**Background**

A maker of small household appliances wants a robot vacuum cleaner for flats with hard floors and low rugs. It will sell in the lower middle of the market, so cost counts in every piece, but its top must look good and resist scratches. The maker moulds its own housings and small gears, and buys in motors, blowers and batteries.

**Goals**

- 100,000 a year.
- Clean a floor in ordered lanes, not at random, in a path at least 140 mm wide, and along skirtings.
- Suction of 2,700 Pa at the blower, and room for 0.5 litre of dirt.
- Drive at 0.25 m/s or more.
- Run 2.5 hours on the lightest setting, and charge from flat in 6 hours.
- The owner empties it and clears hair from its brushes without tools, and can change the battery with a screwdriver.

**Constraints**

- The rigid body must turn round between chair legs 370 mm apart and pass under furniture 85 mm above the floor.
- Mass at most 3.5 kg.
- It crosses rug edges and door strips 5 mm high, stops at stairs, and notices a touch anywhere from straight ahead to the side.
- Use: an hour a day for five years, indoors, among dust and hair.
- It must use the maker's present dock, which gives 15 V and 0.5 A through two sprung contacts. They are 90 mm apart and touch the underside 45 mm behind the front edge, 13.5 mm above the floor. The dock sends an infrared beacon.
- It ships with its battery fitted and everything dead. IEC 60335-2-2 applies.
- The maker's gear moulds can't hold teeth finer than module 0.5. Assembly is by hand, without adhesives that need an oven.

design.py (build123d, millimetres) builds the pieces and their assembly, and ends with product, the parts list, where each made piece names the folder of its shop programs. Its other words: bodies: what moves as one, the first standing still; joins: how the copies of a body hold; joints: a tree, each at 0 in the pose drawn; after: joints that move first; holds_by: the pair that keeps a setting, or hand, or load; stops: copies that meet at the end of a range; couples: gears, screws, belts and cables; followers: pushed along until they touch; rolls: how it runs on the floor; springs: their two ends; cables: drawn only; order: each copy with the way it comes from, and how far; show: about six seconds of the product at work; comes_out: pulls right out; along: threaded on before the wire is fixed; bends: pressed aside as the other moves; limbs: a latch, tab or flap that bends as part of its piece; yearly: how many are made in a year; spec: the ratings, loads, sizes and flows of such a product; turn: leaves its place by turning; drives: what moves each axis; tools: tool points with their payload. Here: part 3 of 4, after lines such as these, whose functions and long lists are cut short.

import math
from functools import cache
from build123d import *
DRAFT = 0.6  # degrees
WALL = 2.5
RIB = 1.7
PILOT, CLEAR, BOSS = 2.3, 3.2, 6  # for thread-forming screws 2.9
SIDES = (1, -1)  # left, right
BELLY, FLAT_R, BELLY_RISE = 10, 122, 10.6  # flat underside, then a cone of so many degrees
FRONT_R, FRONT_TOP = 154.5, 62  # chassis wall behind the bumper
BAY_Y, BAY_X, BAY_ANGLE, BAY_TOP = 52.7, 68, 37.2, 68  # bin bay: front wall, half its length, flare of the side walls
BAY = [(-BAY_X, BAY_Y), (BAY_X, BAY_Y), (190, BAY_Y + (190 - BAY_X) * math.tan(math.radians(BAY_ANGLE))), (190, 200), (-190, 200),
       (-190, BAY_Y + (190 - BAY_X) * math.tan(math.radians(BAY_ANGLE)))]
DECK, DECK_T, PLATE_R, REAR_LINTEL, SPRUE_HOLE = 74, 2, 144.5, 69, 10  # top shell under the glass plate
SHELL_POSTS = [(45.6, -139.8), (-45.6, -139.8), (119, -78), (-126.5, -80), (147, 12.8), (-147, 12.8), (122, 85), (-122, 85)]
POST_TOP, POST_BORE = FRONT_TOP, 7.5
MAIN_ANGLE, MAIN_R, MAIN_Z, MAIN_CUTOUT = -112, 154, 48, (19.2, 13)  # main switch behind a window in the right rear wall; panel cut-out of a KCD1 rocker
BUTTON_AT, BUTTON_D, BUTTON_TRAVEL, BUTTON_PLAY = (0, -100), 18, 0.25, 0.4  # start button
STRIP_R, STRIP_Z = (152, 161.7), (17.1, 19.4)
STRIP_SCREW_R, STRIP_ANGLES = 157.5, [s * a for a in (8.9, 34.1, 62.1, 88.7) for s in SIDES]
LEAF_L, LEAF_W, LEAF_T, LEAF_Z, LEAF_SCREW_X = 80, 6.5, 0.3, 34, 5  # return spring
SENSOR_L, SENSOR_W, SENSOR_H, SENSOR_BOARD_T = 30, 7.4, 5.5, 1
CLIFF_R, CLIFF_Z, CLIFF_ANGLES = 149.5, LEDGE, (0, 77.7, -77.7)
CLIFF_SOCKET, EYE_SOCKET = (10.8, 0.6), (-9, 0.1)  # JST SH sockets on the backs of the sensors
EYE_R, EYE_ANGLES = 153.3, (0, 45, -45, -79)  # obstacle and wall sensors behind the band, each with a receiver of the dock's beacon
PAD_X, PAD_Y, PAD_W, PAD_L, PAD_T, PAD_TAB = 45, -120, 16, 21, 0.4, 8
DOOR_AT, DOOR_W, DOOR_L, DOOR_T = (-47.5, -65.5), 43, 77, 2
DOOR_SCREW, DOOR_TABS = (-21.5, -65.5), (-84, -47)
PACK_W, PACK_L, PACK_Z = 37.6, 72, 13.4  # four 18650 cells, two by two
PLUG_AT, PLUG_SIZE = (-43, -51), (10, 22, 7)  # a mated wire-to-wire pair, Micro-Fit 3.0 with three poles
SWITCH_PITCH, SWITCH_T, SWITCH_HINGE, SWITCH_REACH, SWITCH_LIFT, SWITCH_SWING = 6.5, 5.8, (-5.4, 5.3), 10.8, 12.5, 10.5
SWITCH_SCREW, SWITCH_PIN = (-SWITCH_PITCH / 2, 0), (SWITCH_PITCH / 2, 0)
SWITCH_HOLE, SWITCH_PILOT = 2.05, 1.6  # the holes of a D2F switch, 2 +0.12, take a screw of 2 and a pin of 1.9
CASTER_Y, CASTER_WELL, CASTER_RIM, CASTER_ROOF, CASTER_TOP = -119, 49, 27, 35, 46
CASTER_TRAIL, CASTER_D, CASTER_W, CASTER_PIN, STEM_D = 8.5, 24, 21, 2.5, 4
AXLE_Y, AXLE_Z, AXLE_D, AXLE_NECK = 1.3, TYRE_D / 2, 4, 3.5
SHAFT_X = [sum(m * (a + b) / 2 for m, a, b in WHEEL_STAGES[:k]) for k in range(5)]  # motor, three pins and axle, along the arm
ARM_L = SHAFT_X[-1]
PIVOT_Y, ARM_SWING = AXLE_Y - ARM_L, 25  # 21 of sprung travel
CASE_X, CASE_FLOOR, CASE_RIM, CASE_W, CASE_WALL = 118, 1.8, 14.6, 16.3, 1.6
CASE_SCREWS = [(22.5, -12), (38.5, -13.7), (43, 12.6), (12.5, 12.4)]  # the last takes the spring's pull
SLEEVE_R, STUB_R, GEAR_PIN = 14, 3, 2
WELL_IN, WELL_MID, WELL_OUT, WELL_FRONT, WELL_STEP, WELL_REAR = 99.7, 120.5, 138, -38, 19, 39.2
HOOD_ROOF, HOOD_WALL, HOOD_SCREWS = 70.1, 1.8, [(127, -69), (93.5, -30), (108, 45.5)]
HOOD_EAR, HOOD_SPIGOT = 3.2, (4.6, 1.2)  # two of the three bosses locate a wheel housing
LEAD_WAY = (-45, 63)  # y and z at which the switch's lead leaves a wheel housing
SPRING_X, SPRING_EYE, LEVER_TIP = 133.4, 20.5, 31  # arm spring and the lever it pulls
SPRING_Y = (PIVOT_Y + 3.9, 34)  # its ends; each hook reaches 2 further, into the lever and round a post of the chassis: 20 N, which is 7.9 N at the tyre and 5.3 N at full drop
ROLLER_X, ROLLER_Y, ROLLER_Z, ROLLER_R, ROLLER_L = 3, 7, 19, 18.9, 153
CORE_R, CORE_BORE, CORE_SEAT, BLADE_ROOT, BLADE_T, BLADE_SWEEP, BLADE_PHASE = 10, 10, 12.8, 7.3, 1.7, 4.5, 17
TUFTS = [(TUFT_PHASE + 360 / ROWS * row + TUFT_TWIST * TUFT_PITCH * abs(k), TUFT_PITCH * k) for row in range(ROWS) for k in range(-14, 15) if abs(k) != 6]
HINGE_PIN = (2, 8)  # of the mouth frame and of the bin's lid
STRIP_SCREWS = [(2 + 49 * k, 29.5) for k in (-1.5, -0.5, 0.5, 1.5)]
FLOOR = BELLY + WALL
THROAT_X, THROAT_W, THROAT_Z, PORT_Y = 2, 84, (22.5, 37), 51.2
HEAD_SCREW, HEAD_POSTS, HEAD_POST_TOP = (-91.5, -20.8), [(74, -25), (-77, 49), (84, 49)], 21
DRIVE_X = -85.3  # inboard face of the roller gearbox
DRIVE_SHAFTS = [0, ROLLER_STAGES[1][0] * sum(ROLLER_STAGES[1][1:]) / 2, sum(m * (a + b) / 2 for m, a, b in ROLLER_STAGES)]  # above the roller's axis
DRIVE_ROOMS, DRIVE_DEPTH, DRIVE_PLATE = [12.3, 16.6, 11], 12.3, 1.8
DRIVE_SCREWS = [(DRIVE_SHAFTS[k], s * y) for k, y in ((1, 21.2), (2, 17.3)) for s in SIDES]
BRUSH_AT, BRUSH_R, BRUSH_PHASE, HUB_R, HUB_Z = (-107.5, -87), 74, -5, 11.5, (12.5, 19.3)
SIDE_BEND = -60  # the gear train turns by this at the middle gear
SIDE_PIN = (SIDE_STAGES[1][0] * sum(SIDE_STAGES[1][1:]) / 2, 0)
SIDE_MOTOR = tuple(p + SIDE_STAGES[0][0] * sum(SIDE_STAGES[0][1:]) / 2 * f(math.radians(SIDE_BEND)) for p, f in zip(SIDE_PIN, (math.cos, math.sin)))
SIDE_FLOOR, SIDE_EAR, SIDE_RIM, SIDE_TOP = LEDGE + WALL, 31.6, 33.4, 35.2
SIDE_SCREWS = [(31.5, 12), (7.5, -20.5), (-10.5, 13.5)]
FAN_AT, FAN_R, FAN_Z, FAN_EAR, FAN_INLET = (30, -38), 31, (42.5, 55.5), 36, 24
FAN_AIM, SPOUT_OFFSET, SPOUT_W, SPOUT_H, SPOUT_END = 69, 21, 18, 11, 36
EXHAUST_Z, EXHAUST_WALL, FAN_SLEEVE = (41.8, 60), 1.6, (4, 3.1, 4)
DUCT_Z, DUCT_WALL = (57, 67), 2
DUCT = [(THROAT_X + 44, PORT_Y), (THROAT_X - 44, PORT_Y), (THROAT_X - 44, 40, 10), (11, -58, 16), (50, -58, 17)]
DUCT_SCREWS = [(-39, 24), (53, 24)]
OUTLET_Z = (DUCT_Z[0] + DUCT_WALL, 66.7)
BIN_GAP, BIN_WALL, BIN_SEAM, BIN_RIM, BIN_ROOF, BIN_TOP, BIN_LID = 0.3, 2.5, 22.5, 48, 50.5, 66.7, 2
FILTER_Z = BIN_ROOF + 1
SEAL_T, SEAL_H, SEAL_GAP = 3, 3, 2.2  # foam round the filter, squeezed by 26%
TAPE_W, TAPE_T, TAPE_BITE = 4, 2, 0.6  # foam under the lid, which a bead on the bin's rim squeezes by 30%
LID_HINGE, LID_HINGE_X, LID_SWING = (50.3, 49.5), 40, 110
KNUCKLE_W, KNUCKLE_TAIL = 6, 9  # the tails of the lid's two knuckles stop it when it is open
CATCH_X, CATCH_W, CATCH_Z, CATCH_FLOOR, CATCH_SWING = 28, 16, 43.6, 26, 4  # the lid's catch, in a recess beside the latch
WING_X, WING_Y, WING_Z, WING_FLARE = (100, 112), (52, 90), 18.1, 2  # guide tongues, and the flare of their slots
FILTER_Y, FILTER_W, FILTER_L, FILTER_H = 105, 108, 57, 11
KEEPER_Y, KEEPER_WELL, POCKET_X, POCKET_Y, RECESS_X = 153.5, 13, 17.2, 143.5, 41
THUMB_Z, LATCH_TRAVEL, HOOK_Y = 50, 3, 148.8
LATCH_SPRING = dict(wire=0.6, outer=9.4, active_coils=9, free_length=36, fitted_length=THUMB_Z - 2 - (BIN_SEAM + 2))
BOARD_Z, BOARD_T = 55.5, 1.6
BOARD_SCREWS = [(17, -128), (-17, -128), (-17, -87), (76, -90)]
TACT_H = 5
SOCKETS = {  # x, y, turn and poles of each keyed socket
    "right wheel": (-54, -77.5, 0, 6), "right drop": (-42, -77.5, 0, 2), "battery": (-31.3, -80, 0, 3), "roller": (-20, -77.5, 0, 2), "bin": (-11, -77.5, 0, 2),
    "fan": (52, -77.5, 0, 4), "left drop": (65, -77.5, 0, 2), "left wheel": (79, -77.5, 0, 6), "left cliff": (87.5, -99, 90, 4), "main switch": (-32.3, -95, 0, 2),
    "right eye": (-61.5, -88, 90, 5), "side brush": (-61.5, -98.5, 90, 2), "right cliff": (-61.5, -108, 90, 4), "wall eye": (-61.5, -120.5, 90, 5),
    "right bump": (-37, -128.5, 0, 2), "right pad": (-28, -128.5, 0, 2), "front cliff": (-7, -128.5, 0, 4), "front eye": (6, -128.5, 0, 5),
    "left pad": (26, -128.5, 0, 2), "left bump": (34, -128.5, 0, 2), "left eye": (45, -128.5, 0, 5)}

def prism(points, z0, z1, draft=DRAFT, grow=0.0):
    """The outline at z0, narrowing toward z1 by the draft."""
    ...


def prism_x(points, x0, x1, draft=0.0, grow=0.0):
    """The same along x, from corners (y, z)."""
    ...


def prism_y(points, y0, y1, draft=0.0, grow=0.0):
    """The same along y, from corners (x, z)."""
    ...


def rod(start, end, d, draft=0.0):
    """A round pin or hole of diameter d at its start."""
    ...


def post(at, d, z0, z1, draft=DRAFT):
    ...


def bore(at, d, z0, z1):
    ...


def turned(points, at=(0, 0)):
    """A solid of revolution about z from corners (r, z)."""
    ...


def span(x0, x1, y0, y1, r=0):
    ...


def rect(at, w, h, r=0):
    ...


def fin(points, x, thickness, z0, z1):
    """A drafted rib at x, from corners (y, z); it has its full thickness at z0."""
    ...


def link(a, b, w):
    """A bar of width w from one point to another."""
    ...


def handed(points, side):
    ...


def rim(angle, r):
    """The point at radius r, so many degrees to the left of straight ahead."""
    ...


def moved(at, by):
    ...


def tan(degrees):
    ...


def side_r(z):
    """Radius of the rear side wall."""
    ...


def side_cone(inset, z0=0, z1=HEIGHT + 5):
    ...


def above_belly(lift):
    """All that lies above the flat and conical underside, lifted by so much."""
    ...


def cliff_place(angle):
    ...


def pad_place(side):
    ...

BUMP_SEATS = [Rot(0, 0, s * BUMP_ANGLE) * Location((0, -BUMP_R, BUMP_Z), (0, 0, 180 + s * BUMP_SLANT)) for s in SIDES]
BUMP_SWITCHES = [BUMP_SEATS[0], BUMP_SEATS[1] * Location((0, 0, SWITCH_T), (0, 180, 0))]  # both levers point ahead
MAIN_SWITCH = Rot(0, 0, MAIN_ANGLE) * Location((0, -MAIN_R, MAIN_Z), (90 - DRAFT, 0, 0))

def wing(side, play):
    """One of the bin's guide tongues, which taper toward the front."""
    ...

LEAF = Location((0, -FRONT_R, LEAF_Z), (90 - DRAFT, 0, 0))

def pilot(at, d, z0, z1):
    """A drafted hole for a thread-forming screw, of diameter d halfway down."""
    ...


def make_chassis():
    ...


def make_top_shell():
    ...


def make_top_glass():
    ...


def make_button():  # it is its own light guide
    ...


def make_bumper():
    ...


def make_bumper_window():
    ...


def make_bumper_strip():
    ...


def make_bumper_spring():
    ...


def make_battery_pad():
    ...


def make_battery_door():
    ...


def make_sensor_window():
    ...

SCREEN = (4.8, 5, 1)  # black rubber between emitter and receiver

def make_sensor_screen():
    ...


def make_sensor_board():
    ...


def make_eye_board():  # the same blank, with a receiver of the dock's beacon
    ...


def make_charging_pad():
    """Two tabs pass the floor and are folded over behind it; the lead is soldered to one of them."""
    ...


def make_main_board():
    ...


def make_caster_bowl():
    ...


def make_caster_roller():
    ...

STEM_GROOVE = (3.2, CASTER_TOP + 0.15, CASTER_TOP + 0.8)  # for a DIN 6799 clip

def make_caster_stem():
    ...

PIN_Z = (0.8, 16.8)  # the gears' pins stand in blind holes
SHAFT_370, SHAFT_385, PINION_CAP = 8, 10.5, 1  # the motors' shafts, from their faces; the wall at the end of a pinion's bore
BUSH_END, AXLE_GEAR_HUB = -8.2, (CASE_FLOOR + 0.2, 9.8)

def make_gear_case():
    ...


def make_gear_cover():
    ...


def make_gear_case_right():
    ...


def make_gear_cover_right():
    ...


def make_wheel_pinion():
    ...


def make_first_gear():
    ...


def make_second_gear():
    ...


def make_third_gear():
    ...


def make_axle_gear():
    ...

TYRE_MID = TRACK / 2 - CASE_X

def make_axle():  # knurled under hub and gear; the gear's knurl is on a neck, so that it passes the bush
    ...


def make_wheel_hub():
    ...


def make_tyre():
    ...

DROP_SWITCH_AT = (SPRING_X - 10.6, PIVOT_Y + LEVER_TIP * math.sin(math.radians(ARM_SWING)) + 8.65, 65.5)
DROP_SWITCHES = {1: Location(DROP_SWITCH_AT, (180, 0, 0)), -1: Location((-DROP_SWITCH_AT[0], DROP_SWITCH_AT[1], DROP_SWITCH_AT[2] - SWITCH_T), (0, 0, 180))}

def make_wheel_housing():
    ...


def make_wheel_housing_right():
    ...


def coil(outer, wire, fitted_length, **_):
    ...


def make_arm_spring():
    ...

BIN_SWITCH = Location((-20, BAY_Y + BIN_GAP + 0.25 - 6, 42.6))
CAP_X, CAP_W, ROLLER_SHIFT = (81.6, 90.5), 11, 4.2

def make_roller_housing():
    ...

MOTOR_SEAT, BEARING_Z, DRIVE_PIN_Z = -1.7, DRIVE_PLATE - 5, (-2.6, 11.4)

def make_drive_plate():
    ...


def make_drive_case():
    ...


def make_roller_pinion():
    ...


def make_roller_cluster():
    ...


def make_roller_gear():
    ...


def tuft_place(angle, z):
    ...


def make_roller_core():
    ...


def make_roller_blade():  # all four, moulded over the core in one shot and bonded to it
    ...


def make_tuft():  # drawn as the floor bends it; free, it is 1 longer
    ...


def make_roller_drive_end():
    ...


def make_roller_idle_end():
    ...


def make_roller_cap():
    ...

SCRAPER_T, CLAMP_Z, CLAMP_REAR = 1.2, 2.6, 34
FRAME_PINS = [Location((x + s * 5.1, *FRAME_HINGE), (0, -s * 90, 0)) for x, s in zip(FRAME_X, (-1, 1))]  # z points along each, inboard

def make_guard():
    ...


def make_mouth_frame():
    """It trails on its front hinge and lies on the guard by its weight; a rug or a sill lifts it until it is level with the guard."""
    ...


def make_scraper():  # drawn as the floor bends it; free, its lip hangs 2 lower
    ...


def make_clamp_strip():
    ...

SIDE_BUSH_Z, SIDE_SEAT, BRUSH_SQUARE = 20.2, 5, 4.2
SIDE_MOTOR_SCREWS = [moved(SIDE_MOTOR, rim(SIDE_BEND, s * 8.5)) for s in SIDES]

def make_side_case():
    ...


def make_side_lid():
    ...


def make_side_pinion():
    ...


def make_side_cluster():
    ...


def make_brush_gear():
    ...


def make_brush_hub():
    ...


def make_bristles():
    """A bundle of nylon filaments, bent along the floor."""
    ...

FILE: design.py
def ring_pad(outer, inner, thickness):
    with BuildPart() as pad:
        with BuildSketch():
            Circle(outer / 2)
            Circle(inner / 2, mode=Mode.SUBTRACT)
        extrude(amount=thickness)
    return pad.part


FELT_SEAL = (12, 6, 1.2)


def make_felt_seal():
    return ring_pad(*FELT_SEAL)


# ================================================================ air path
GASKET_RIM, GASKET_T, FAN_GASKET, FAN_DAMPER = (6, 6), 3.5, (FAN_INLET + 10, FAN_INLET, 2.2), (10, FAN_SLEEVE[0] + 0.2, 2.5)
SPOUT = Location((*FAN_AT, sum(FAN_Z) / 2), (0, 0, FAN_AIM)) * Pos(0, -SPOUT_OFFSET, 0)


@cache
def make_suction_duct():
    z0, z1 = DUCT_Z
    with BuildPart() as duct:
        add(prism(DUCT, z0, z1))
        add(prism(span(THROAT_X - 48, THROAT_X + 48, PORT_Y - 2, PORT_Y + 0.2), z0 - 2.4, z1))  # face for the gasket
        add([shape for at in DUCT_SCREWS for shape in (bore(at, BOSS + 1, z0, z0 + 2), prism(link(at, (THROAT_X, at[1]), BOSS + 1), z0, z0 + 2, 0))])
        add([prism(DUCT, z1, z0 + DUCT_WALL, grow=-DUCT_WALL), prism(rect((THROAT_X, PORT_Y), THROAT_W, 8), z1, z0 + DUCT_WALL)], mode=Mode.SUBTRACT)
        add([bore(FAN_AT, FAN_INLET, z0, z1), *[bore(at, CLEAR, z0, z1) for at in DUCT_SCREWS]], mode=Mode.SUBTRACT)
    return duct.part


@cache
def make_duct_lid():
    z = DUCT_Z[1]
    with BuildPart() as lid:
        add([prism(DUCT, z, z + DUCT_WALL, 0), prism(span(THROAT_X - 48, THROAT_X + 48, PORT_Y - 1.8, PORT_Y + 0.1), z, z + 3)])
        add((prism(DUCT, z, z - 1.2, 0, -DUCT_WALL - 0.1) - prism(DUCT, z, z - 1.2, 0, -DUCT_WALL - 1.3)) & prism(span(-60, 60, -70, PORT_Y - 6), z - 2, z, 0))  # locates it for welding
    return lid.part


def exhaust_plan(z0, z1, inset, draft=DRAFT):
    """From the blower's spout, round the left wheel to the vents in the side wall; its section grows threefold."""
    side = SPOUT_W / 2 + 0.3 + EXHAUST_WALL
    start = [tuple((SPOUT * Pos(x, s * side)).position)[:2] for x, s in ((SPOUT_END + 1, 1), (SPOUT_END - 12, 1), (SPOUT_END - 12, -1), (SPOUT_END + 1, -1))]
    plan = [*start, (93, 44, 4), (175, 44), (175, 76), (106, 76, 20), (68, 47, 20)]
    return prism(plan, z0, z1, draft, -inset) & side_cone(WALL + 0.4) & SPOUT * prism(span(SPOUT_END - 6, 200, -150, 100), 30, -30, draft)


@cache
def make_exhaust_tube():
    z0, z1 = EXHAUST_Z
    with BuildPart() as trough:
        add(exhaust_plan(z1, z0, 0))
        add(exhaust_plan(z1, z0 + EXHAUST_WALL, EXHAUST_WALL), mode=Mode.SUBTRACT)
    return trough.part


@cache
def make_exhaust_lid():
    z = EXHAUST_Z[1]
    with BuildPart() as lid:
        add(exhaust_plan(z, z + EXHAUST_WALL, 0, 0))
        add((exhaust_plan(z, z - 1.2, EXHAUST_WALL + 0.1, 0) - exhaust_plan(z, z - 1.2, EXHAUST_WALL + 1.3, 0)) & prism(span(0, 135, 0, 90), z - 2, z, 0))  # locates it for welding
        add(SPOUT * prism(rect((SPOUT_END - 3, 0), 2, SPOUT_W + 0.4), z - sum(FAN_Z) / 2, SPOUT_H / 2 + 0.1))  # closes the trough above the spout
    return lid.part


def port_gasket(height):
    with BuildPart() as gasket:
        with BuildSketch():
            RectangleRounded(THROAT_W + GASKET_RIM[0], height + GASKET_RIM[1], 3)
            RectangleRounded(THROAT_W, height, 1, mode=Mode.SUBTRACT)
        extrude(amount=GASKET_T)
    return gasket.part


def make_inlet_gasket():
    return port_gasket(THROAT_Z[1] - THROAT_Z[0])


def make_outlet_gasket():
    return port_gasket(OUTLET_Z[1] - OUTLET_Z[0])


def make_fan_gasket():
    return ring_pad(*FAN_GASKET)


def make_fan_damper():
    return ring_pad(*FAN_DAMPER)


# ================================================================ dust bin
def bin_room(inset, z0, z1):
    """The bin's body above its seam, smaller by inset."""
    return prism(BAY, z0, z1, grow=-BIN_GAP - inset - (z0 - BIN_SEAM) * tan(DRAFT)) & side_cone(inset)


def bin_pan(inset, z0):
    r = side_r(BIN_SEAM) - inset
    return prism(BAY, BIN_SEAM, 5, grow=-BIN_GAP - inset) & post((0, 0), 2 * r, BIN_SEAM, 5) & above_belly(z0)


def bin_tongue(inset, height, draft):
    """The outline of the step that locates the bin's halves for welding."""
    z = BIN_SEAM + height
    return (prism(BAY, BIN_SEAM, z, draft, -BIN_GAP - inset) & post((0, 0), 2 * (side_r(BIN_SEAM) - inset), BIN_SEAM, z, draft)) - prism(pocket_plan(-inset), BIN_SEAM, z, 0)


def on_cone(angle, r):
    """The plane that touches the conical underside, with y uphill, so many degrees from straight behind."""
    return Rot(0, 0, -angle) * Location((0, r, BELLY + (r - FLAT_R) * tan(BELLY_RISE)), (BELLY_RISE, 0, 0))


def pocket_plan(inset=0):
    return span(-POCKET_X + inset, POCKET_X - inset, POCKET_Y + inset, 175)


@cache
def make_bin_base():
    grip = [(-3.5, -16.5), (-4.3, 10.5), (-15.5, 10.5), (-15.7, -6)]
    with BuildPart() as base:
        add(bin_pan(0, 0))
        (x0, x1), (y0, y1), middle = WING_X, WING_Y, (WING_Z + BIN_SEAM) / 2
        point = prism_x([(y0, middle - 0.7), (y0 + 5, WING_Z), (y1, WING_Z), (y1, BIN_SEAM), (y0 + 5, BIN_SEAM), (y0, middle + 0.7)], -120, 120)
        add([wing(s, 0) & point & prism(handed([(x0 + 3, y0), (x1 - 3, y0), (x1, y0 + 6), (x1, y1), (x0, y1 - 9), (x0, y0 + 6)], s), BIN_SEAM, WING_Z) for s in SIDES])
        add(bin_pan(BIN_WALL, BIN_WALL + 0.2), mode=Mode.SUBTRACT)
        gaps = [prism(plan, 20, 30, 0) for plan in (pocket_plan(-BIN_WALL - 0.5), rect((THROAT_X, BAY_Y), THROAT_W + 8, 10))]  # at the latch and the inlet
        add(bin_tongue(1.35, 1.2, DRAFT) - bin_tongue(BIN_WALL, 2, -DRAFT) - gaps)
        inside = bin_pan(1, 1.2)
        add((prism(pocket_plan(), BIN_SEAM, 5, -DRAFT) - prism(pocket_plan(2), BIN_SEAM, 5)) & inside)  # the latch has a room of its own
        add(post((0, KEEPER_Y), KEEPER_WELL + 4, BIN_SEAM, 5, -DRAFT) & inside)
        add(bore((0, KEEPER_Y), KEEPER_WELL, BIN_SEAM, BIN_SEAM + 2))
        add(prism(rect((0, POCKET_Y - 3), 1.4, 7), 5, BIN_SEAM - 1) & inside)
        add([post((0, KEEPER_Y), KEEPER_WELL, 10, BIN_SEAM - 0.5), bore((0, KEEPER_Y), 6.3, 10, 30)], mode=Mode.SUBTRACT)
        # finger scoop at the tail, and a ribbed grip at each corner
        add(on_cone(0, 150) * prism([(-26.5, -31), (26.5, -31), (34.5, 9), (0, 13, 150), (-34.5, 9)], -0.3, 3, 40) & turned([(FLAT_R, 5), (FLAT_R, BELLY - 0.05), (162, BELLY + 40 * tan(BELLY_RISE) + 1.1), (162, 5)]), mode=Mode.SUBTRACT)
        for s in SIDES:
            corner = on_cone(s * (90 - BAY_ANGLE), 150)
            add(corner * prism(handed(grip, s), -0.1, 0.6, 45), mode=Mode.SUBTRACT)
            add([corner * prism(handed(span(x - 1.3, x + 1.3, y, 7.5), s), 0.5, 1.3, 45) for x, y in ((-6.3, -11.5), (-9.8, -8.5), (-13.3, -5.5))], mode=Mode.SUBTRACT)
    return base.part


def recess_plan(inset=0):
    """The latch's pocket together with the recess of the lid's catch."""
    return span(-POCKET_X + inset, RECESS_X - inset, POCKET_Y + inset, 175)


def rim_ring(outer, inner, z0, z1):
    """A ring that follows the top of the dust chamber's wall, between two insets."""
    lean = (BIN_RIM - BIN_SEAM) * tan(DRAFT)
    room = lambda inset: (prism(BAY, z0, z1, 0, -BIN_GAP - lean - inset) & bore((0, 0), 2 * (side_r(BIN_RIM) - inset), z0, z1)) - prism(recess_plan(2 - inset), z0, z1, 0)
    return room(outer) - room(inner)


LID_PINS = [Location((s * (LID_HINGE_X + HINGE_PIN[1] / 2), *LID_HINGE), (0, -s * 90, 0)) for s in SIDES]  # z points along each, inboard


def lid_pin_holes(d, mouth):
    end = HINGE_PIN[1] + 0.5
    return [place * turned([(0, -120), (d / 2 + 0.3, -120), (d / 2 + 0.3, mouth), (d / 2, mouth + 0.3), (d / 2, end), (0, end)]) for place in LID_PINS]


def about_lid_hinge(points):
    return [(*moved(LID_HINGE, p), *p[2:]) for p in points]


@cache
def make_bin_body():  # the dust chamber, 660 ml, open at the top
    wall, floor = POCKET_Y + 2.2, CATCH_FLOOR - 2
    lug = about_lid_hinge([(3.5, -1.5), (2.6, -1.5), (2.6, 2.6, 2.5), (-2.6, 2.6, 2.5), (-2.6, -2), (3.5, -7)])
    with BuildPart() as body:
        add(bin_room(0, BIN_SEAM, BIN_RIM))
        pockets = [prism(pocket_plan(), BIN_SEAM, BIN_ROOF, -DRAFT), prism(recess_plan(), floor, BIN_ROOF, -DRAFT, (floor - BIN_SEAM) * tan(DRAFT))]
        add(bin_room(BIN_WALL, BIN_SEAM, BIN_RIM) - pockets, mode=Mode.SUBTRACT)
        add(bin_tongue(1.25, 1.3, DRAFT) - prism(rect((THROAT_X, BAY_Y), THROAT_W + 7, 10), 20, 30, 0), mode=Mode.SUBTRACT)
        add([prism(pocket_plan(2.2), THUMB_Z - 4, BIN_SEAM - 1, -DRAFT) & side_cone(BIN_WALL), prism(pocket_plan(2.2), THUMB_Z - 4, BIN_ROOF, -DRAFT)], mode=Mode.SUBTRACT)  # the latch's room
        add(prism(span(POCKET_X, RECESS_X - 2.2, wall, 175), CATCH_FLOOR, BIN_ROOF, -DRAFT), mode=Mode.SUBTRACT)
        add(prism(rect((THROAT_X, BAY_Y + 1), THROAT_W, 5), *THROAT_Z), mode=Mode.SUBTRACT)
        add(rim_ring(0.7, 1.9, BIN_RIM, BIN_ROOF - TAPE_T + TAPE_BITE))  # bead
        add(fin([(wall - 1, CATCH_Z), (wall + 2.2, CATCH_Z), (wall + 2.2, CATCH_Z + 0.6), (wall - 0.4, BIN_RIM - 0.3), (wall - 1, BIN_RIM - 0.3)], CATCH_X, CATCH_W / 2, CATCH_Z, BIN_RIM))  # barb
        add([fin(lug, s * (LID_HINGE_X + 2.05), 3.9, BIN_RIM - 6, BIN_TOP) for s in SIDES])
        add(lid_pin_holes(HINGE_PIN[0] - 0.08, 0), mode=Mode.SUBTRACT)
    return body.part


def clean_room(inset, z0, draft=DRAFT):
    """The room in the lid, behind the filter; it widens toward its cover."""
    room = prism(BAY, BIN_TOP, z0, draft, -BIN_GAP - 2.4 - inset) & post((0, 0), 2 * (side_r(BIN_TOP) - 1.9 - inset), BIN_TOP, z0, draft)
    return room - prism(recess_plan(0.2 - inset), BIN_TOP, z0, -draft)


def catch_window():
    return prism_y(rect((CATCH_X, CATCH_Z + 2.2), CATCH_W / 2 + 0.6, 4.4), POCKET_Y + 3, 200)

@cache
def make_bin_lid():
    """It swings open over the whole dust chamber and carries the filter, so that no dirt is poured across the clean side."""
    wall, floor, swing = POCKET_Y + 2.3, BIN_ROOF + 2, math.radians(LID_SWING)
    stop = lambda y: (y, (y * math.cos(swing) - (BAY_Y + BIN_GAP + 0.2 - LID_HINGE[0])) / math.sin(swing))  # this face meets the bin's front wall
    knuckle = about_lid_hinge([(3.8, 1), (2.6, 1), (2.6, -2.57, 2.4), stop(-1.5), stop(-KNUCKLE_TAIL), (-KNUCKLE_TAIL, 2.3), (-0.5, 4.1), (3.8, 5.3)])
    catch = [(-1, 21), (2.7, 21), (2.95, -1.3), (7.2, -5), (6.2, -6.2), (1.35, -2.1), (1.1, 19.4), (-1, 19.4)]
    seat = rect((0, FILTER_Y), FILTER_W, FILTER_L, 2)
    with BuildPart() as lid:
        add(bin_room(0, BIN_ROOF, BIN_TOP))
        add([clean_room(0, floor), prism(recess_plan(2.3), BIN_TOP, BIN_ROOF, -DRAFT)], mode=Mode.SUBTRACT)
        add(prism(seat, floor, floor + SEAL_H, grow=SEAL_GAP + 1.7))
        add([prism(seat, floor + SEAL_H, BIN_ROOF, -DRAFT, SEAL_GAP), prism(seat, BIN_ROOF, FILTER_Z, 45, SEAL_GAP + 0.9)], mode=Mode.SUBTRACT)  # the filter is pushed in from below
        add(prism(rect((THROAT_X, BAY_Y + 1), THROAT_W, 5), *OUTLET_Z[::-1]), mode=Mode.SUBTRACT)
        add([fin(knuckle, s * (LID_HINGE_X - 0.1 - KNUCKLE_W / 2), KNUCKLE_W, BIN_RIM - 2, BIN_TOP) for s in SIDES])
        add(fin([(wall + y, CATCH_Z + z) for y, z in catch], CATCH_X, CATCH_W, CATCH_FLOOR, BIN_TOP))  # a finger under its tab frees it and lifts the lid
        add([catch_window(), *lid_pin_holes(HINGE_PIN[0] + 0.2, HINGE_PIN[1] / 2 + 0.1)], mode=Mode.SUBTRACT)
    return lid.part


@cache
def make_lid_cover():
    z = BIN_TOP - 1.2
    with BuildPart() as cover:
        add(bin_room(0, BIN_TOP, BIN_TOP + BIN_LID))
        add(clean_room(0.1, z, 0) - clean_room(1.3, z, 0) - prism(rect((THROAT_X, BAY_Y), THROAT_W, 30), BIN_TOP, z, 0))  # locates it for welding
        add([prism(rect((x, FILTER_Y), 1.5, FILTER_L), BIN_TOP, FILTER_Z + FILTER_H) for x in (-FILTER_W / 2 + 1, FILTER_W / 2 - 1)])  # the suction draws the filter against these
        add(prism(pocket_plan(2.55), 60, 70, 0), mode=Mode.SUBTRACT)  # the ports' gaskets press this edge against the latch's hook
    return cover.part


def make_lid_seal():
    with BuildPart() as seal:
        add(rim_ring(0.2, 0.2 + TAPE_W, BIN_ROOF - TAPE_T, BIN_ROOF))
    return seal.part


def make_filter_rim():
    with BuildPart() as seal:
        with BuildSketch():
            RectangleRounded(FILTER_W + 2 * SEAL_T, FILTER_L + 2 * SEAL_T, 2 + SEAL_T)
            RectangleRounded(FILTER_W, FILTER_L, 2, mode=Mode.SUBTRACT)
        extrude(amount=SEAL_H)
    return seal.part


FLAP_W, FLAP_H, FLAP_T = THROAT_W + 6, 22, 0.5


def make_bin_flap():  # it shuts the inlet when the fan stops
    with BuildPart() as flap:
        with BuildSketch():
            RectangleRounded(FLAP_W, FLAP_H, 2)
        extrude(amount=FLAP_T)
    return flap.part


@cache
def make_bin_latch():
    x, y0 = POCKET_X - 2.5, POCKET_Y + 2.4
    plan = [(-x, y0), (x, y0), (x, 159.4), (0, 160.5, 100), (-x, 159.4)]
    with BuildPart() as latch:
        add(prism(plan, THUMB_Z - 16, THUMB_Z))
        add(prism(plan, THUMB_Z - 16, THUMB_Z - 2, grow=-1.5), mode=Mode.SUBTRACT)
        add(turned([(0, BIN_SEAM - 0.5), (2.95, BIN_SEAM - 0.5), (3.03, BIN_SEAM + 2 + LATCH_TRAVEL), (3.55, BIN_SEAM + 2 + LATCH_TRAVEL), (4, THUMB_Z - 1), (0, THUMB_Z - 1)], (0, KEEPER_Y)))
        ramp = [(y0, THUMB_Z), (y0 + 5, THUMB_Z), (y0 + 5, REAR_LINTEL + 4.3), (y0, REAR_LINTEL - 0.7)]  # it begins below the lintel that it has to pass
        add(prism(span(-10, 10, y0 + 0.17, HOOK_Y + 0.33), THUMB_Z, REAR_LINTEL + 2.2) & prism_x(ramp, -11, 11))
        add([post((0, KEEPER_Y), 4.6, THUMB_Z, BIN_SEAM + 10.5, 1), pilot((0, KEEPER_Y), PILOT, BIN_SEAM - 0.5, BIN_SEAM + 10.5)], mode=Mode.SUBTRACT)
    return latch.part


def make_latch_spring():
    return coil(**LATCH_SPRING)


# ================================================================ bought parts
def pan_screw(d, length, head, height, point):
    with BuildPart() as screw:
        add(turned([(0, -length), (d / 2 - point[0], -length), (d / 2, point[1] - length), (d / 2, 0), (head / 2, 0), (head / 2, 0.55 * height), (0.33 * head, height), (0, height)]))
        add([prism(rect((0, 0), *size), height, 0.4 * height, 0) for size in ((0.55 * head, 0.14 * head), (0.14 * head, 0.55 * head))], mode=Mode.SUBTRACT)  # cross recess
    return screw.part


def tapping_screw(d, length):
    return pan_screw(d, length, 1.9 * d, 0.83 * d, (0.4 * d, 0.8 * d))


def machine_screw(d, length):
    return pan_screw(d, length, 2 * d, 0.8 * d, (0.12 * d, 0.12 * d))


def dowel(d, length):
    with BuildPart() as pin:
        add(bore((0, 0), d, 0, length))
        chamfer(pin.edges().filter_by(GeomType.CIRCLE), d / 10)
    return pin.part


def bush(d, outside, length):
    with BuildPart() as sleeve:
        add(ring_pad(outside, d, length))
        chamfer(sleeve.edges().filter_by(GeomType.CIRCLE), 0.2)
    return sleeve.part


def make_flanged_bush():
    with BuildPart() as sleeve:
        add(turned([(3, 0), (3.8, 0), (4, 0.2), (4, 5), (5, 5), (5, 6), (3, 6)]))
    return sleeve.part


def make_clip():
    with BuildPart() as clip:
        add(ring_pad(7, STEM_GROOVE[0], 0.6))
        add(prism(span(-1.35, 1.35, 0, 4), 0, 1, 0), mode=Mode.SUBTRACT)
    return clip.part


def motor_can(d, length, boss, boss_h, shaft, screw, pitch, encoder=False):
    """A brushed motor with its face on z = 0 and its screws along y."""
    with BuildPart() as can:
        add(turned([(0, boss_h), (boss / 2, boss_h), (boss / 2, 0), (d / 2, 0, 0.9), (d / 2, 4 - length), (d / 2 - 0.5, 4 - length), (d / 2 - 0.5, -length), (4, -length), (4, -length - 2), (0, -length - 2)]))
        add([prism(rect((s * d / 3, 0), 0.4, 2.6), -length, -length - 4, 0) for s in SIDES])  # terminals
        if encoder:  # Hall board, magnet cover and six-pin socket
            add([bore((0, 0), d - 1, -length - 2, -length - 3.2), bore((0, 0), 13, -length - 3.2, -length - 6.5), prism(rect((0, 8.6), 10, 3.4), -length - 3.2, -length - 7.5, 0)])
        add([bore((0, 0), shaft + 0.04, -3, 5), *[bore((0, s * pitch / 2), screw, 0, -3) for s in SIDES]], mode=Mode.SUBTRACT)
    return can.part


def motor_shaft(d, length):
    with BuildPart() as shaft:
        add(bore((0, 0), d, -2.9, length))
        chamfer(shaft.edges().group_by(Axis.Z)[-1], 0.2)
    return shaft.part


@cache
def make_blower():
    z0, z1 = FAN_Z
    spout = Pos(-FAN_AT[0], -FAN_AT[1], 0) * SPOUT
    with BuildPart() as blower:
        add(turned([(0, z0 - 17), (15, z0 - 17, 2), (15, z0), (FAN_R, z0, 2), (FAN_R, z1, 2), (0, z1)]))
        add(spout * prism_x(rect((0, 0), SPOUT_W, SPOUT_H, 2), 0, SPOUT_END))
        add([prism(span(-FAN_EAR - 4, FAN_EAR + 4, -4, 4, 3.9), z0, z0 + 1, 0), *[bore((s * FAN_EAR, 0), 8, z0, z0 + 2) for s in SIDES]])
        add([bore((0, 0), 2 * FAN_R - 3, z0 + 1.5, z1 - 1.5), bore((0, 0), FAN_INLET, z0 + 2, z1), spout * prism_x(rect((0, 0), SPOUT_W - 2.6, SPOUT_H - 2.6, 1), 0, SPOUT_END)], mode=Mode.SUBTRACT)
        add([bore((0, 0), 3.04, z0 - 10, z1), *[bore((s * FAN_EAR, 0), FAN_SLEEVE[0] + 0.3, z0, z0 + 3) for s in SIDES]], mode=Mode.SUBTRACT)
    return blower.part


@cache
def make_impeller():
    z0, z1 = FAN_Z[0] + 2, FAN_Z[1] - 2
    with BuildPart() as impeller:
        add([bore((0, 0), 3, FAN_Z[0] - 9.9, z0), turned([(0, z0), (24, z0), (24, z0 + 1), (5, z0 + 1), (2, z0 + 5), (0, z0 + 5)])])
        with PolarLocations(0, 9):
            add(prism([(11, 0), (18, -4), (21, -10.5), (21.8, -10), (18.7, -3.3), (11.4, 0.8)], z0 + 0.5, z1, 0))
    return impeller.part


def make_battery_plug():
    w, length, h = PLUG_SIZE
    with BuildPart() as plug:
        add([prism(rect((0, 0), w, length, 0.5), 0, h - 2, 0), prism(rect((0, 0), 4, 9), h - 2, h, 0)])
    return plug.part


def make_battery():
    with BuildPart() as pack:
        add(prism_y(rect((0, PACK_W / 2), PACK_W, PACK_W, 9.2), -PACK_L / 2, PACK_L / 2))
    return pack.part


@cache
def make_filter():
    with BuildPart() as pleats:
        add(prism(rect((0, 0), FILTER_W, FILTER_L, 2), 0, FILTER_H, 0))
        add([prism_y([(x, z), (x + 3, z), (x + 1.5, abs(z - FILTER_H + 1.5))], 2 - FILTER_L / 2, FILTER_L / 2 - 2) for k in range(25) for x, z in ((4 * k - 50.5, FILTER_H), (4 * k - 48.5, 0))], mode=Mode.SUBTRACT)
        add(prism(rect((0, FILTER_L / 2 - 1), 24, 1.5), 0, -10, 0))  # pull tab on its frame
    return pleats.part


@cache
def make_switch_case():
    with BuildPart() as case:
        add(prism(span(-6.4, 6.4, -1.7, 5, 0.4), 0, SWITCH_T, 0))
        add([prism(rect((x, -3.2), 0.5, 3.6), 2.3, 3.5, 0) for x in (-5.08, 0, 5.08)])  # terminals
        add([bore(at, SWITCH_HOLE, 0, SWITCH_T) for at in (SWITCH_SCREW, SWITCH_PIN)] + [bore(SWITCH_HINGE, 1.3, 1.2, SWITCH_T - 1.2)], mode=Mode.SUBTRACT)
    return case.part


@cache
def make_switch_lever():
    """Drawn about its hinge."""
    with BuildPart() as lever:
        Cylinder(0.6, 3.2)
        with Locations((SWITCH_REACH / 2, 0, 0)):
            Box(SWITCH_REACH, 0.3, 3.2)
    return lever.part


ROCKER, ROCKER_PIVOT, ROCKER_SWING = (14, 10), 0.5, 24


def make_main_switch():
    """The back of its bezel is on z = 0."""
    (w, h), tilt = MAIN_CUTOUT, math.radians(ROCKER_SWING / 2)
    with BuildPart() as case:
        add([prism(rect((0, 0), 21, 15, 1), 0, 2, 0), prism(rect((0, 0), w - 0.2, h - 0.2), 0, -12, 0)])
        add([prism_y(handed([(w / 2 - 1, -RIB - 0.2), (w / 2 + 0.6, -RIB - 0.2), (w / 2 - 1, -9)], s), -3, 3) for s in SIDES])  # snap wings
        add([prism(rect((s * 3.5, 0), 0.8, 4.8), -12, -19, 0) for s in SIDES])  # tabs for 4.8 receptacles
        add(prism(rect((0, 0), ROCKER[0] + 1.4, ROCKER[1] + 0.4), ROCKER_PIVOT - ROCKER[0] / 2 * math.sin(tilt) - 2 * math.cos(tilt), 3, 0), mode=Mode.SUBTRACT)
        add(rod((0, -6.2, ROCKER_PIVOT), (0, 6.2, ROCKER_PIVOT), 2.1), mode=Mode.SUBTRACT)
    return case.part


def make_main_rocker():
    x, y = ROCKER[0] / 2, ROCKER[1] / 2
    with BuildPart() as rocker:
        add([prism_y([(-x, -2), (x, -2), (x, 3), (0, 2.2), (-x, 3)], -y, y), rod((0, -6.1, 0), (0, 6.1, 0), 2)])
    return rocker.part


def make_roller_pin():
    with BuildPart() as pin:
        add(turned([(0, 0), (1.2, 0), (1.5, 0.3), (1.5, 12), (2.25, 12), (2.25, 12.8), (2.05, 13), (0, 13)]))  # its head keeps the cap's bush on
    return pin.part


def make_tact_case():
    with BuildPart() as case:
        add(prism(rect((0, 0), 6, 6, 0.3), 0, 3.5, 0))
        add(bore((0, 0), 3.6, 2.2, 4), mode=Mode.SUBTRACT)
    return case.part


def make_tact_plunger():
    with BuildPart() as plunger:
        add(bore((0, 0), 3.5, 2.2 + BUTTON_TRAVEL, TACT_H))
    return plunger.part


# ================================================================ places
def down(at, z):
    """A screw that is driven down."""
    return Location((*at, z))


def up(at, z):
    return Location((*at, z), (180, 0, 0))


def lever_place(switch, pressed=0.0):
    return switch * Location((*SWITCH_HINGE, SWITCH_T / 2), (0, 0, SWITCH_LIFT - pressed))


ARMS = {s: Location(Plane((s * CASE_X, PIVOT_Y, AXLE_Z), x_dir=(0, 1, 0), z_dir=(s, 0, 0))) for s in SIDES}
WHEELS = {s: ARMS[s] * Pos(ARM_L, 0, 0) for s in SIDES}
ROLLER = Location(Plane((ROLLER_X, ROLLER_Y, ROLLER_Z), x_dir=(0, 0, -1), z_dir=(1, 0, 0))) * Rot(0, 0, BLADE_PHASE)
DRIVE = Location(Plane((DRIVE_X, ROLLER_Y, ROLLER_Z), x_dir=(0, 0, 1), z_dir=(-1, 0, 0)))
CAP = Location((CAP_X[0], ROLLER_Y, ROLLER_Z), (0, 90, 0))
BRUSH = Pos(*BRUSH_AT, 0)
ROLLER_MOTOR_PLACE = DRIVE * Pos(DRIVE_SHAFTS[2], 0, MOTOR_SEAT)
SIDE_MOTOR_PLACE = BRUSH * Location((*SIDE_MOTOR, SIDE_TOP), (0, 0, SIDE_BEND)) * Rot(180, 0, 0)
CASTER = Pos(0, CASTER_Y, 0)
CASTER_AXLE = Location((0, CASTER_Y - CASTER_TRAIL, CASTER_D / 2), (0, 90, 0))
SENSORS = ([cliff_place(a) * Pos(0, 0, CLIFF_Z) for a in CLIFF_ANGLES]
           + [Rot(0, 0, a) * Location((0, -EYE_R, FRONT_TOP - SENSOR_W / 2), (-90, 0, 0)) for a in EYE_ANGLES])
BOARD_BACK = Location((0, 0, SENSOR_H + SENSOR_BOARD_T), (0, 180, 0))  # a board in its window
SWITCHES = [*DROP_SWITCHES.values(), *BUMP_SWITCHES, BIN_SWITCH]
SWITCH_SCREWS = ([up((s * (DROP_SWITCH_AT[0] + SWITCH_SCREW[0]), DROP_SWITCH_AT[1]), DROP_SWITCH_AT[2] - SWITCH_T) for s in SIDES]
                 + [place * down(SWITCH_SCREW, SWITCH_T) for place in (*BUMP_SEATS, BIN_SWITCH)])
BIN_PRESS = 9.6  # degrees by which the bin holds its switch in
ROCKER_PLACE = MAIN_SWITCH * Location((0, 0, ROCKER_PIVOT), (0, ROCKER_SWING / 2, 0))  # on
FLAP = Location((THROAT_X, BAY_Y + BIN_GAP + BIN_WALL, BIN_SEAM), (-90 - DRAFT, 0, 0)) * Pos(0, -FLAP_H / 2 - 0.1, 0)
FAN_SCREWS = [moved(FAN_AT, (s * FAN_EAR, 0)) for s in SIDES]

if __name__ == "__main__":
    screw_13, screw_9, small_9, small_6 = tapping_screw(2.9, 13), tapping_screw(2.9, 9.5), tapping_screw(2.2, 9.5), tapping_screw(2.2, 6.5)
    switch_screw, small_5, hinge_pin = tapping_screw(2, 10), tapping_screw(2.2, 5), dowel(*HINGE_PIN)
    m2, m2_5, pin_16 = machine_screw(2, 4), machine_screw(2.5, 6), dowel(GEAR_PIN, 16)
    wheel_motor, shaft_370 = motor_can(24.4, 30.8, 6.5, 1.5, 2, 2, 17, encoder=True), motor_shaft(2, SHAFT_370)
    pinion, first, second, third, axle_gear = make_wheel_pinion(), make_first_gear(), make_second_gear(), make_third_gear(), make_axle_gear()
    axle, axle_bush, arm_spring, tuft, damper = make_axle(), bush(AXLE_D, 8, 8), make_arm_spring(), make_tuft(), make_fan_damper()
    assembly = Compound(children=[
        Location() * make_chassis(),  # Chassis-1
        Location() * make_top_shell(),  # Top shell-1
        Location() * make_top_glass(),  # Top glass-1
        *[up(at, POST_TOP - WALL) * screw_9 for at in SHELL_POSTS],  # Shell screw
        Pos(*BUTTON_AT, 0) * make_button(),  # Button-1
        Location() * make_bumper(),  # Bumper-1
        Location() * make_bumper_window(),  # Bumper window-1
        Location() * make_bumper_strip(),  # Bumper strip-1
        *[up(rim(a, STRIP_SCREW_R), STRIP_Z[0] + 1.3) * small_6 for a in STRIP_ANGLES],  # Strip screw
        LEAF * make_bumper_spring(),  # Bumper spring-1
        *[LEAF * Pos(s * LEAF_SCREW_X, 0, LEAF_T) * small_5 for s in SIDES],  # Leaf screw
        Location() * make_battery_door(),  # Battery door-1
        up(DOOR_SCREW, BELLY + 1) * small_6,  # Door screw-1
        Pos(*DOOR_AT, BELLY + DOOR_T) * make_battery_pad(),  # Battery pad-1
        Pos(*DOOR_AT, PACK_Z) * make_battery(),  # Battery-1
        Pos(*PLUG_AT, PACK_Z + PACK_W) * make_battery_plug(),  # Battery plug-1
        MAIN_SWITCH * make_main_switch(),  # Main switch-1
        ROCKER_PLACE * make_main_rocker(),  # Main rocker-1
        *[pad_place(s) * Pos(0, 0, -0.3 - PAD_T) * make_charging_pad() for s in SIDES],  # Charging pad
        *[place * make_sensor_window() for place in SENSORS],  # Sensor window
        *[place * Location((-SCREEN[2] / 2, 0, 1.1 + SCREEN[0] / 2), (0, 90, 0)) * make_sensor_screen() for place in SENSORS],  # Sensor screen
        *[place * BOARD_BACK * make_sensor_board() for place in SENSORS[:3]],  # Sensor board
        *[place * BOARD_BACK * make_eye_board() for place in SENSORS[3:]],  # Eye board
        *[place * make_switch_case() for place in SWITCHES],  # Switch
        *[lever_place(place, BIN_PRESS * (place is BIN_SWITCH)) * make_switch_lever() for place in SWITCHES],  # Switch lever
        *[place * switch_screw for place in SWITCH_SCREWS],  # Switch screw
        Pos(0, 0, BOARD_Z) * make_main_board(),  # Main board-1
        *[down(at, BOARD_Z + BOARD_T) * small_6 for at in BOARD_SCREWS],  # Board screw
        Pos(*BUTTON_AT, BOARD_Z + BOARD_T) * make_tact_case(),  # Start switch-1
        Pos(*BUTTON_AT, BOARD_Z + BOARD_T) * make_tact_plunger(),  # Start plunger-1
        CASTER * make_caster_bowl(),  # Caster bowl-1
        CASTER * make_caster_stem(),  # Caster stem-1
        CASTER * Pos(0, 0, STEM_GROOVE[1] + 0.02) * make_clip(),  # Caster clip-1
        CASTER_AXLE * make_caster_roller(),  # Caster roller-1
        CASTER_AXLE * Pos(0, 0, -18) * dowel(CASTER_PIN, 36),  # Caster pin-1
        ARMS[1] * make_gear_case(),  # Gear case left-1
        ARMS[-1] * make_gear_case_right(),  # Gear case right-1
        ARMS[1] * make_gear_cover(),  # Gear cover left-1
        ARMS[-1] * make_gear_cover_right(),  # Gear cover right-1
        *[ARMS[s] * down((x, s * y), CASE_W) * small_9 for s in SIDES for x, y in CASE_SCREWS],  # Cover screw
        *[ARMS[s] * Rot(0, 0, 90 - 90 * s) * wheel_motor for s in SIDES],  # Wheel motor
        *[ARMS[s] * shaft_370 for s in SIDES],  # Wheel motor shaft
        *[ARMS[s] * down((0, k * 8.5), CASE_FLOOR) * m2 for s in SIDES for k in SIDES],  # Motor screw
        *[BRUSH * up(at, SIDE_RIM) * m2 for at in SIDE_MOTOR_SCREWS],  # Motor screw
        *[ARMS[s] * pinion for s in SIDES],  # Wheel pinion
        *[ARMS[s] * Pos(x, 0, PIN_Z[0]) * pin_16 for s in SIDES for x in SHAFT_X[1:4]],  # Gear pin
        *[ARMS[s] * Pos(SHAFT_X[1], 0, 0) * first for s in SIDES],  # First gear
        *[ARMS[s] * Pos(SHAFT_X[2], 0, 0) * second for s in SIDES],  # Second gear
        *[ARMS[s] * Pos(SHAFT_X[3], 0, 0) * third for s in SIDES],  # Third gear
        *[WHEELS[s] * axle_gear for s in SIDES],  # Axle gear
        *[WHEELS[s] * axle for s in SIDES],  # Axle
        *[WHEELS[s] * Pos(0, 0, BUSH_END) * axle_bush for s in SIDES],  # Axle bush
        *[WHEELS[s] * make_wheel_hub() for s in SIDES],  # Wheel hub
        *[WHEELS[s] * Pos(0, 0, TYRE_MID) * make_tyre() for s in SIDES],  # Tyre
        Location() * make_wheel_housing(),  # Wheel housing left-1
        Location() * make_wheel_housing_right(),  # Wheel housing right-1
        *[down(at, AXLE_Z + HOOD_EAR) * screw_9 for s in SIDES for at in handed(HOOD_SCREWS, s)],  # Housing screw
        *[Location((s * SPRING_X, SPRING_Y[0], AXLE_Z + SPRING_EYE), (-90, 0, 0)) * arm_spring for s in SIDES],  # Arm spring
        Location() * make_roller_housing(),  # Roller housing-1
        *[down(at, HEAD_POST_TOP + 2) * screw_9 for at in HEAD_POSTS],  # Head screw
        up(HEAD_SCREW, FLOOR) * screw_9,  # Bright screw-1
        DRIVE * make_drive_plate(),  # Drive plate-1
        DRIVE * make_drive_case(),  # Drive case-1
        *[DRIVE * down(at, 2 * DRIVE_PLATE) * small_9 for at in DRIVE_SCREWS[:2]],  # Drive screw
        *[DRIVE * down(at, 2 * DRIVE_PLATE) * small_6 for at in DRIVE_SCREWS[2:]],  # Drive case screw
        ROLLER_MOTOR_PLACE * motor_can(27.7, 37.8, 10, 2, 2.3, 2.5, 16),  # Roller motor-1
        ROLLER_MOTOR_PLACE * motor_shaft(2.3, SHAFT_385),  # Roller motor shaft-1
        *[DRIVE * down((DRIVE_SHAFTS[2], s * 8), DRIVE_PLATE) * m2_5 for s in SIDES],  # Roller motor screw
        DRIVE * Pos(DRIVE_SHAFTS[2], 0, 0) * make_roller_pinion(),  # Roller pinion-1
        DRIVE * Pos(DRIVE_SHAFTS[1], 0, 0) * make_roller_cluster(),  # Roller cluster gear-1
        DRIVE * Pos(DRIVE_SHAFTS[1], 0, DRIVE_PIN_Z[0]) * dowel(GEAR_PIN, 14),  # Drive pin-1
        DRIVE * make_roller_gear(),  # Roller gear-1
        DRIVE * Pos(0, 0, BEARING_Z) * ring_pad(12.9, 10, 5),  # Bearing inner ring-1
        DRIVE * Pos(0, 0, BEARING_Z) * ring_pad(19, 13.4, 5),  # Bearing outer ring-1
        ROLLER * make_roller_core(),  # Roller core-1
        ROLLER * make_roller_blade(),  # Roller blade-1
        *[ROLLER * tuft_place(*t) * tuft for t in TUFTS],  # Tuft
        ROLLER * up((0, 0), -ROLLER_L / 2) * make_roller_drive_end(),  # Roller drive end-1
        ROLLER * Pos(0, 0, ROLLER_L / 2) * make_roller_idle_end(),  # Roller idle end-1
        ROLLER * Pos(0, 0, ROLLER_L / 2 - 5.5) * make_roller_pin(),  # Roller pin-1
        CAP * make_roller_cap(),  # Roller cap-1
        CAP * bush(3.04, 6, 4),  # Cap bush-1
        Location() * make_guard(),  # Guard-1

        Location() * make_mouth_frame(),  # Mouth frame-1
        *[place * hinge_pin for place in (*FRAME_PINS, *LID_PINS)],  # Hinge pin
        Location() * make_scraper(),  # Scraper-1
        Location() * make_clamp_strip(),  # Clamp strip-1
        *[up(at, CLAMP_Z + 1.3) * small_6 for at in STRIP_SCREWS],  # Clamp screw
        BRUSH * make_side_case(),  # Side gear case-1
        BRUSH * make_side_lid(),  # Side gear lid-1
        *[BRUSH * down(at, SIDE_TOP) * small_9 for at in SIDE_SCREWS],  # Side screw
        SIDE_MOTOR_PLACE * motor_can(24.4, 30.8, 6.5, 1.5, 2, 2, 17),  # Side motor-1
        SIDE_MOTOR_PLACE * shaft_370,  # Side motor shaft-1
        BRUSH * Pos(*SIDE_MOTOR, 0) * make_side_pinion(),  # Side pinion-1
        BRUSH * Pos(*SIDE_PIN, 0) * make_side_cluster(),  # Side cluster gear-1
        BRUSH * Pos(*SIDE_PIN, SIDE_FLOOR + 0.9) * dowel(GEAR_PIN, 12),  # Side pin-1
        BRUSH * make_brush_gear(),  # Brush gear-1
        BRUSH * Pos(0, 0, SIDE_BUSH_Z) * make_flanged_bush(),  # Brush bush-1
        BRUSH * Pos(0, 0, SIDE_BUSH_Z - FELT_SEAL[2]) * make_felt_seal(),  # Felt seal-1
        BRUSH * make_brush_hub(),  # Brush hub-1
        *[BRUSH * Rot(0, 0, BRUSH_PHASE + 120 * k) * make_bristles() for k in range(3)],  # Bristles
        Pos(*FAN_AT, 0) * make_blower(),  # Blower-1
        Pos(*FAN_AT, 0) * make_impeller(),  # Impeller-1
        *[down(at, FAN_Z[0] - FAN_DAMPER[2]) * damper for at in FAN_SCREWS],  # Fan damper
        *[down(at, FAN_Z[0] + 2 - FAN_SLEEVE[2]) * ring_pad(*FAN_SLEEVE) for at in FAN_SCREWS],  # Fan sleeve
        *[down(at, FAN_Z[0] + 2) * screw_13 for at in FAN_SCREWS],  # Fan screw
        Location() * make_exhaust_tube(),  # Exhaust tube-1
        Location() * make_exhaust_lid(),  # Exhaust lid-1
        Location() * make_suction_duct(),  # Suction duct-1
        Location() * make_duct_lid(),  # Duct lid-1
        *[down(at, DUCT_Z[0] + 2) * screw_9 for at in DUCT_SCREWS],  # Duct screw
        down(FAN_AT, DUCT_Z[0] - FAN_GASKET[2]) * make_fan_gasket(),  # Fan gasket-1
        Location((THROAT_X, PORT_Y - 0.3, sum(THROAT_Z) / 2), (-90, 0, 0)) * make_inlet_gasket(),  # Inlet gasket-1
        Location((THROAT_X, PORT_Y + 0.05, sum(OUTLET_Z) / 2), (-90, 0, 0)) * make_outlet_gasket(),  # Outlet gasket-1
        Location() * make_bin_base(),  # Bin base-1
        Location() * make_bin_body(),  # Bin body-1
        Location() * make_bin_lid(),  # Bin lid-1
        Location() * make_lid_cover(),  # Lid cover-1
        Location() * make_lid_seal(),  # Lid seal-1
        FLAP * make_bin_flap(),  # Bin flap-1
        Pos(0, FILTER_Y, FILTER_Z) * make_filter(),  # Filter-1
        Pos(0, FILTER_Y, FILTER_Z) * make_filter_rim(),  # Filter rim-1
        Location() * make_bin_latch(),  # Bin latch-1
        Pos(0, KEEPER_Y, BIN_SEAM + 2) * make_latch_spring(),  # Latch spring-1
        Pos(0, KEEPER_Y, BIN_SEAM - 1.3) * ring_pad(9, 3.2, 0.8),  # Keeper washer-1
        up((0, KEEPER_Y), BIN_SEAM - 1.3) * screw_9,  # Keeper screw-1
    ])


# ================================================================ product
def made(name, material, finish, **more):
    return {name: {"folder": name.lower().replace(" ", "_"), "material": material, "finish": finish, **more}}


def bought(name, what, **more):
    return {name: {"bought": what, **more}}


def motor_threads(d, pitch, circle):
    return [{"male": False, "d": d, "pitch": pitch, "from": [0, s * circle / 2, 0], "to": [0, s * circle / 2, -3]} for s in SIDES]


def copies(name, first, last=None):
    return [f"{name}-{k}" for k in range(first, (last or first) + 1)]


def xyz(vector):
    return [round(v, 4) for v in vector]


def axis_of(place):
    return xyz(place.z_axis.direction)


def hinge(name, on, place, axis=None, **more):
    return {"name": name, "type": "hinge", "on": on, "moves": name, "at": xyz(place.position), "axis": axis or axis_of(place), **more}


def put(what, way=None, travel=40, **more):
    return {"put": [what] if isinstance(what, str) else what, **({"from": list(way), "travel": travel} if way else {}), **more}


def socket(name):
    return *SOCKETS[name][:2], BOARD_Z + BOARD_T + 6


def spot(place, *at):
    return tuple(xyz((place * Pos(*at)).position))


def lead(d, colour, points, aside=0):
    """A lead through points (x, y, z), or (x, y, z, body) off the frame; up to its terminal it lies so far aside."""
    through = []
    for k, point in enumerate(points):
        way = (Vector(points[min(k + 1, len(points) - 1)][:3]) - Vector(points[max(k - 1, 0)][:3])).normalized()
        at = Vector(point[:3]) + way.cross(Vector(0, 0, 1)).normalized() * (aside if point is not points[-1] else 0)
        through.append([point[3] if len(point) > 3 else "frame", xyz(at), xyz(way)])
    return {"d": d, "finish": f"{colour} rubber", "through": through}


def cores(d, way, terminals):
    """Two or three cores side by side: plus, minus, and signals."""
    return [lead(d, colour, [*way, end], d * (k - (len(terminals) - 1) / 2)) for k, (colour, end) in enumerate(zip(("red", "black", "yellow"), terminals))]


def lugs(switch):
    return [spot(switch, x, -4.6, SWITCH_T / 2) for x in (0, -5.08)]


def sensor_socket(n):
    """The mouth of the socket on a sensor's back."""
    (x, y), back = CLIFF_SOCKET if n < 4 else EYE_SOCKET, SENSOR_H + SENSOR_BOARD_T
    return [spot(SENSORS[n - 1], x + k, *((y, back + 4.2) if n < 4 else (y - 2.5, back + 1.5))) for k in (1, 0, -1)]


def round_wheel(s, lane):
    """Behind a wheel housing and forward along its outer side, so that no lead crosses a tyre or is threaded through a wall."""
    x, z = s * (87.5 + 3 * lane), 64.3 + 2 * lane
    return [(x, -28, 69.6), (x, 14, 69.8), (s * 99, 35, z), (s * 130, 31, z), (s * 141.9, 21, z), (s * 141.9, 2, z)]


def into_wheel(s):
    """Through the notch of a wheel housing, ahead of the tyre, to the drop switch."""
    y, z = LEAD_WAY[0], LEAD_WAY[1] + 2
    return [(s * 88, y - 6, z + 1), (s * WELL_IN, y, z), (s * 109, y + 7, z), (s * 113, -26, z), (s * 116, -19.7, z - 1)]


SHELL, GLOSS, RED, SMOKE, GEAR = "#2b2b2c plastic", "#0e0e10 plastic", "#3a2a2e plastic", "#2c2e33 plastic", "#e8e4d8 plastic"
ABS, POM, GLASS_FILLED, BLACK = "ABS", "acetal (POM)", "PA6-GF30", "blackened steel"
WHEEL_MOTOR = "brushed DC motor 370, 12 V 3 W, 6000 rpm, knurled shaft, with Hall encoder"
ROLLER_MOTOR = "small brushed DC motor 385, 12 V, 9500 rpm, knurled shaft"
SIDE_MOTOR_NAME = "brushed DC motor 370, 12 V 3 W, 6000 rpm, knurled shaft"
FILTER = "HEPA filter class 11 with mesh prefilter, 108 x 57 x 11, with soft airtight EPDM foam rim and pull tab"
BLOWER = "brushless suction motor 14.4 V 25 W with centrifugal fan and scroll, 2700 Pa, PWM input and speed output"
SWITCH = "lever switch 12.8 x 5.8, snap action, 1 A, solder lugs"
TACT = "tact switch 6 x 6, 5 high, surface mount, 50 mA"
ROCKER_SWITCH = "rocker switch KCD1, 21 x 15, on-off, snap-in, 10 A"
UP, DOWN, AHEAD, BEHIND = (0, 0, 1), (0, 0, -1), (0, -1, 0), (0, 1, 0)
BIN_OUT = 150  # clear of the body, where its lid can open
HANDS = [(1, 1, "left"), (2, -1, "right")]  # copy number, side, name
TRAIN = [("rotor", "Wheel pinion"), ("first gear", "First gear"), ("second gear", "Second gear"), ("third gear", "Third gear"), ("wheel", "Axle gear")]
SWITCH_NAMES = ["left drop switch", "right drop switch", "left bump switch", "right bump switch", "bin switch"]
SENSOR_BOARDS = copies("Sensor board", 1, 3) + copies("Eye board", 1, 4)
TUFT_STEPS = {}
for number, (angle, _) in enumerate(TUFTS, 1):
    TUFT_STEPS.setdefault(round(angle, 1), []).append(f"Tuft-{number}")


def radial(angle):
    return axis_of(ROLLER * tuft_place(angle, 0))


def wheel_steps(n, s, hand):
    out, inboard = (s, 0, 0), (-s, 0, 0)
    wheel = [put(f"Wheel hub-{n}"), put(f"Tyre-{n}", in_place="poured"), put(f"Axle-{n}", inboard)]
    arm = [put(f"Gear case {hand}-1"), put(f"Axle bush-{n}", inboard, 15), put(copies("Gear pin", 3 * n - 2, 3 * n), out, 20),
           put([f"Wheel motor-{n}", f"Wheel motor shaft-{n}"], inboard), put(copies("Motor screw", 2 * n - 1, 2 * n), out, 20), put(f"Wheel pinion-{n}", out, 20),
           {"group": f"{hand} wheel", "steps": wheel}, put(f"@{hand} wheel", inboard, 60),
           *[put(f"{gear}-{n}", out, 20) for gear in ("First gear", "Second gear", "Axle gear", "Third gear")],
           put(f"Gear cover {hand}-1", out, 15), put(copies("Cover screw", 4 * n - 3, 4 * n), out, 15)]
    return [{"group": f"{hand} arm", "steps": arm}, put(f"@{hand} arm", UP, 80),
            {"group": f"{hand} housing", "steps": [put(f"Wheel housing {hand}-1"), put([f"Switch-{n}", f"Switch lever-{n}"], DOWN), put(f"Switch screw-{n}", DOWN)]},
            put(f"@{hand} housing", UP, 50), put(copies("Housing screw", 3 * n - 2, 3 * n), UP), put(f"Arm spring-{n}", UP, 25)]


def sensor_steps(n, way):
    return [{"group": f"sensor {n}", "steps": [put(f"Sensor window-{n}"), *[put(copy, axis_of(SENSORS[n - 1]), 10) for copy in (f"Sensor screen-{n}", SENSOR_BOARDS[n - 1])]]}, put(f"@sensor {n}", way, 20)]


product = {
    "name": "Robot vacuum cleaner",
    "yearly": 100000,
    "pieces": {
        **made("Chassis", ABS, SHELL), **made("Top shell", ABS, SHELL), **made("Button", "PC", "clear"),
        **made("Bumper", ABS, SHELL), **made("Bumper window", "PC", GLOSS), **made("Bumper strip", ABS, SHELL),
        **made("Bumper spring", "stainless spring steel 301", "stainless steel", flexible=True),
        **made("Battery door", ABS, SHELL), **made("Charging pad", "steel DC01", "nickel", set=True),
        **made("Sensor screen", "rubber", "black rubber"), **made("Battery pad", "foam", "black foam"),
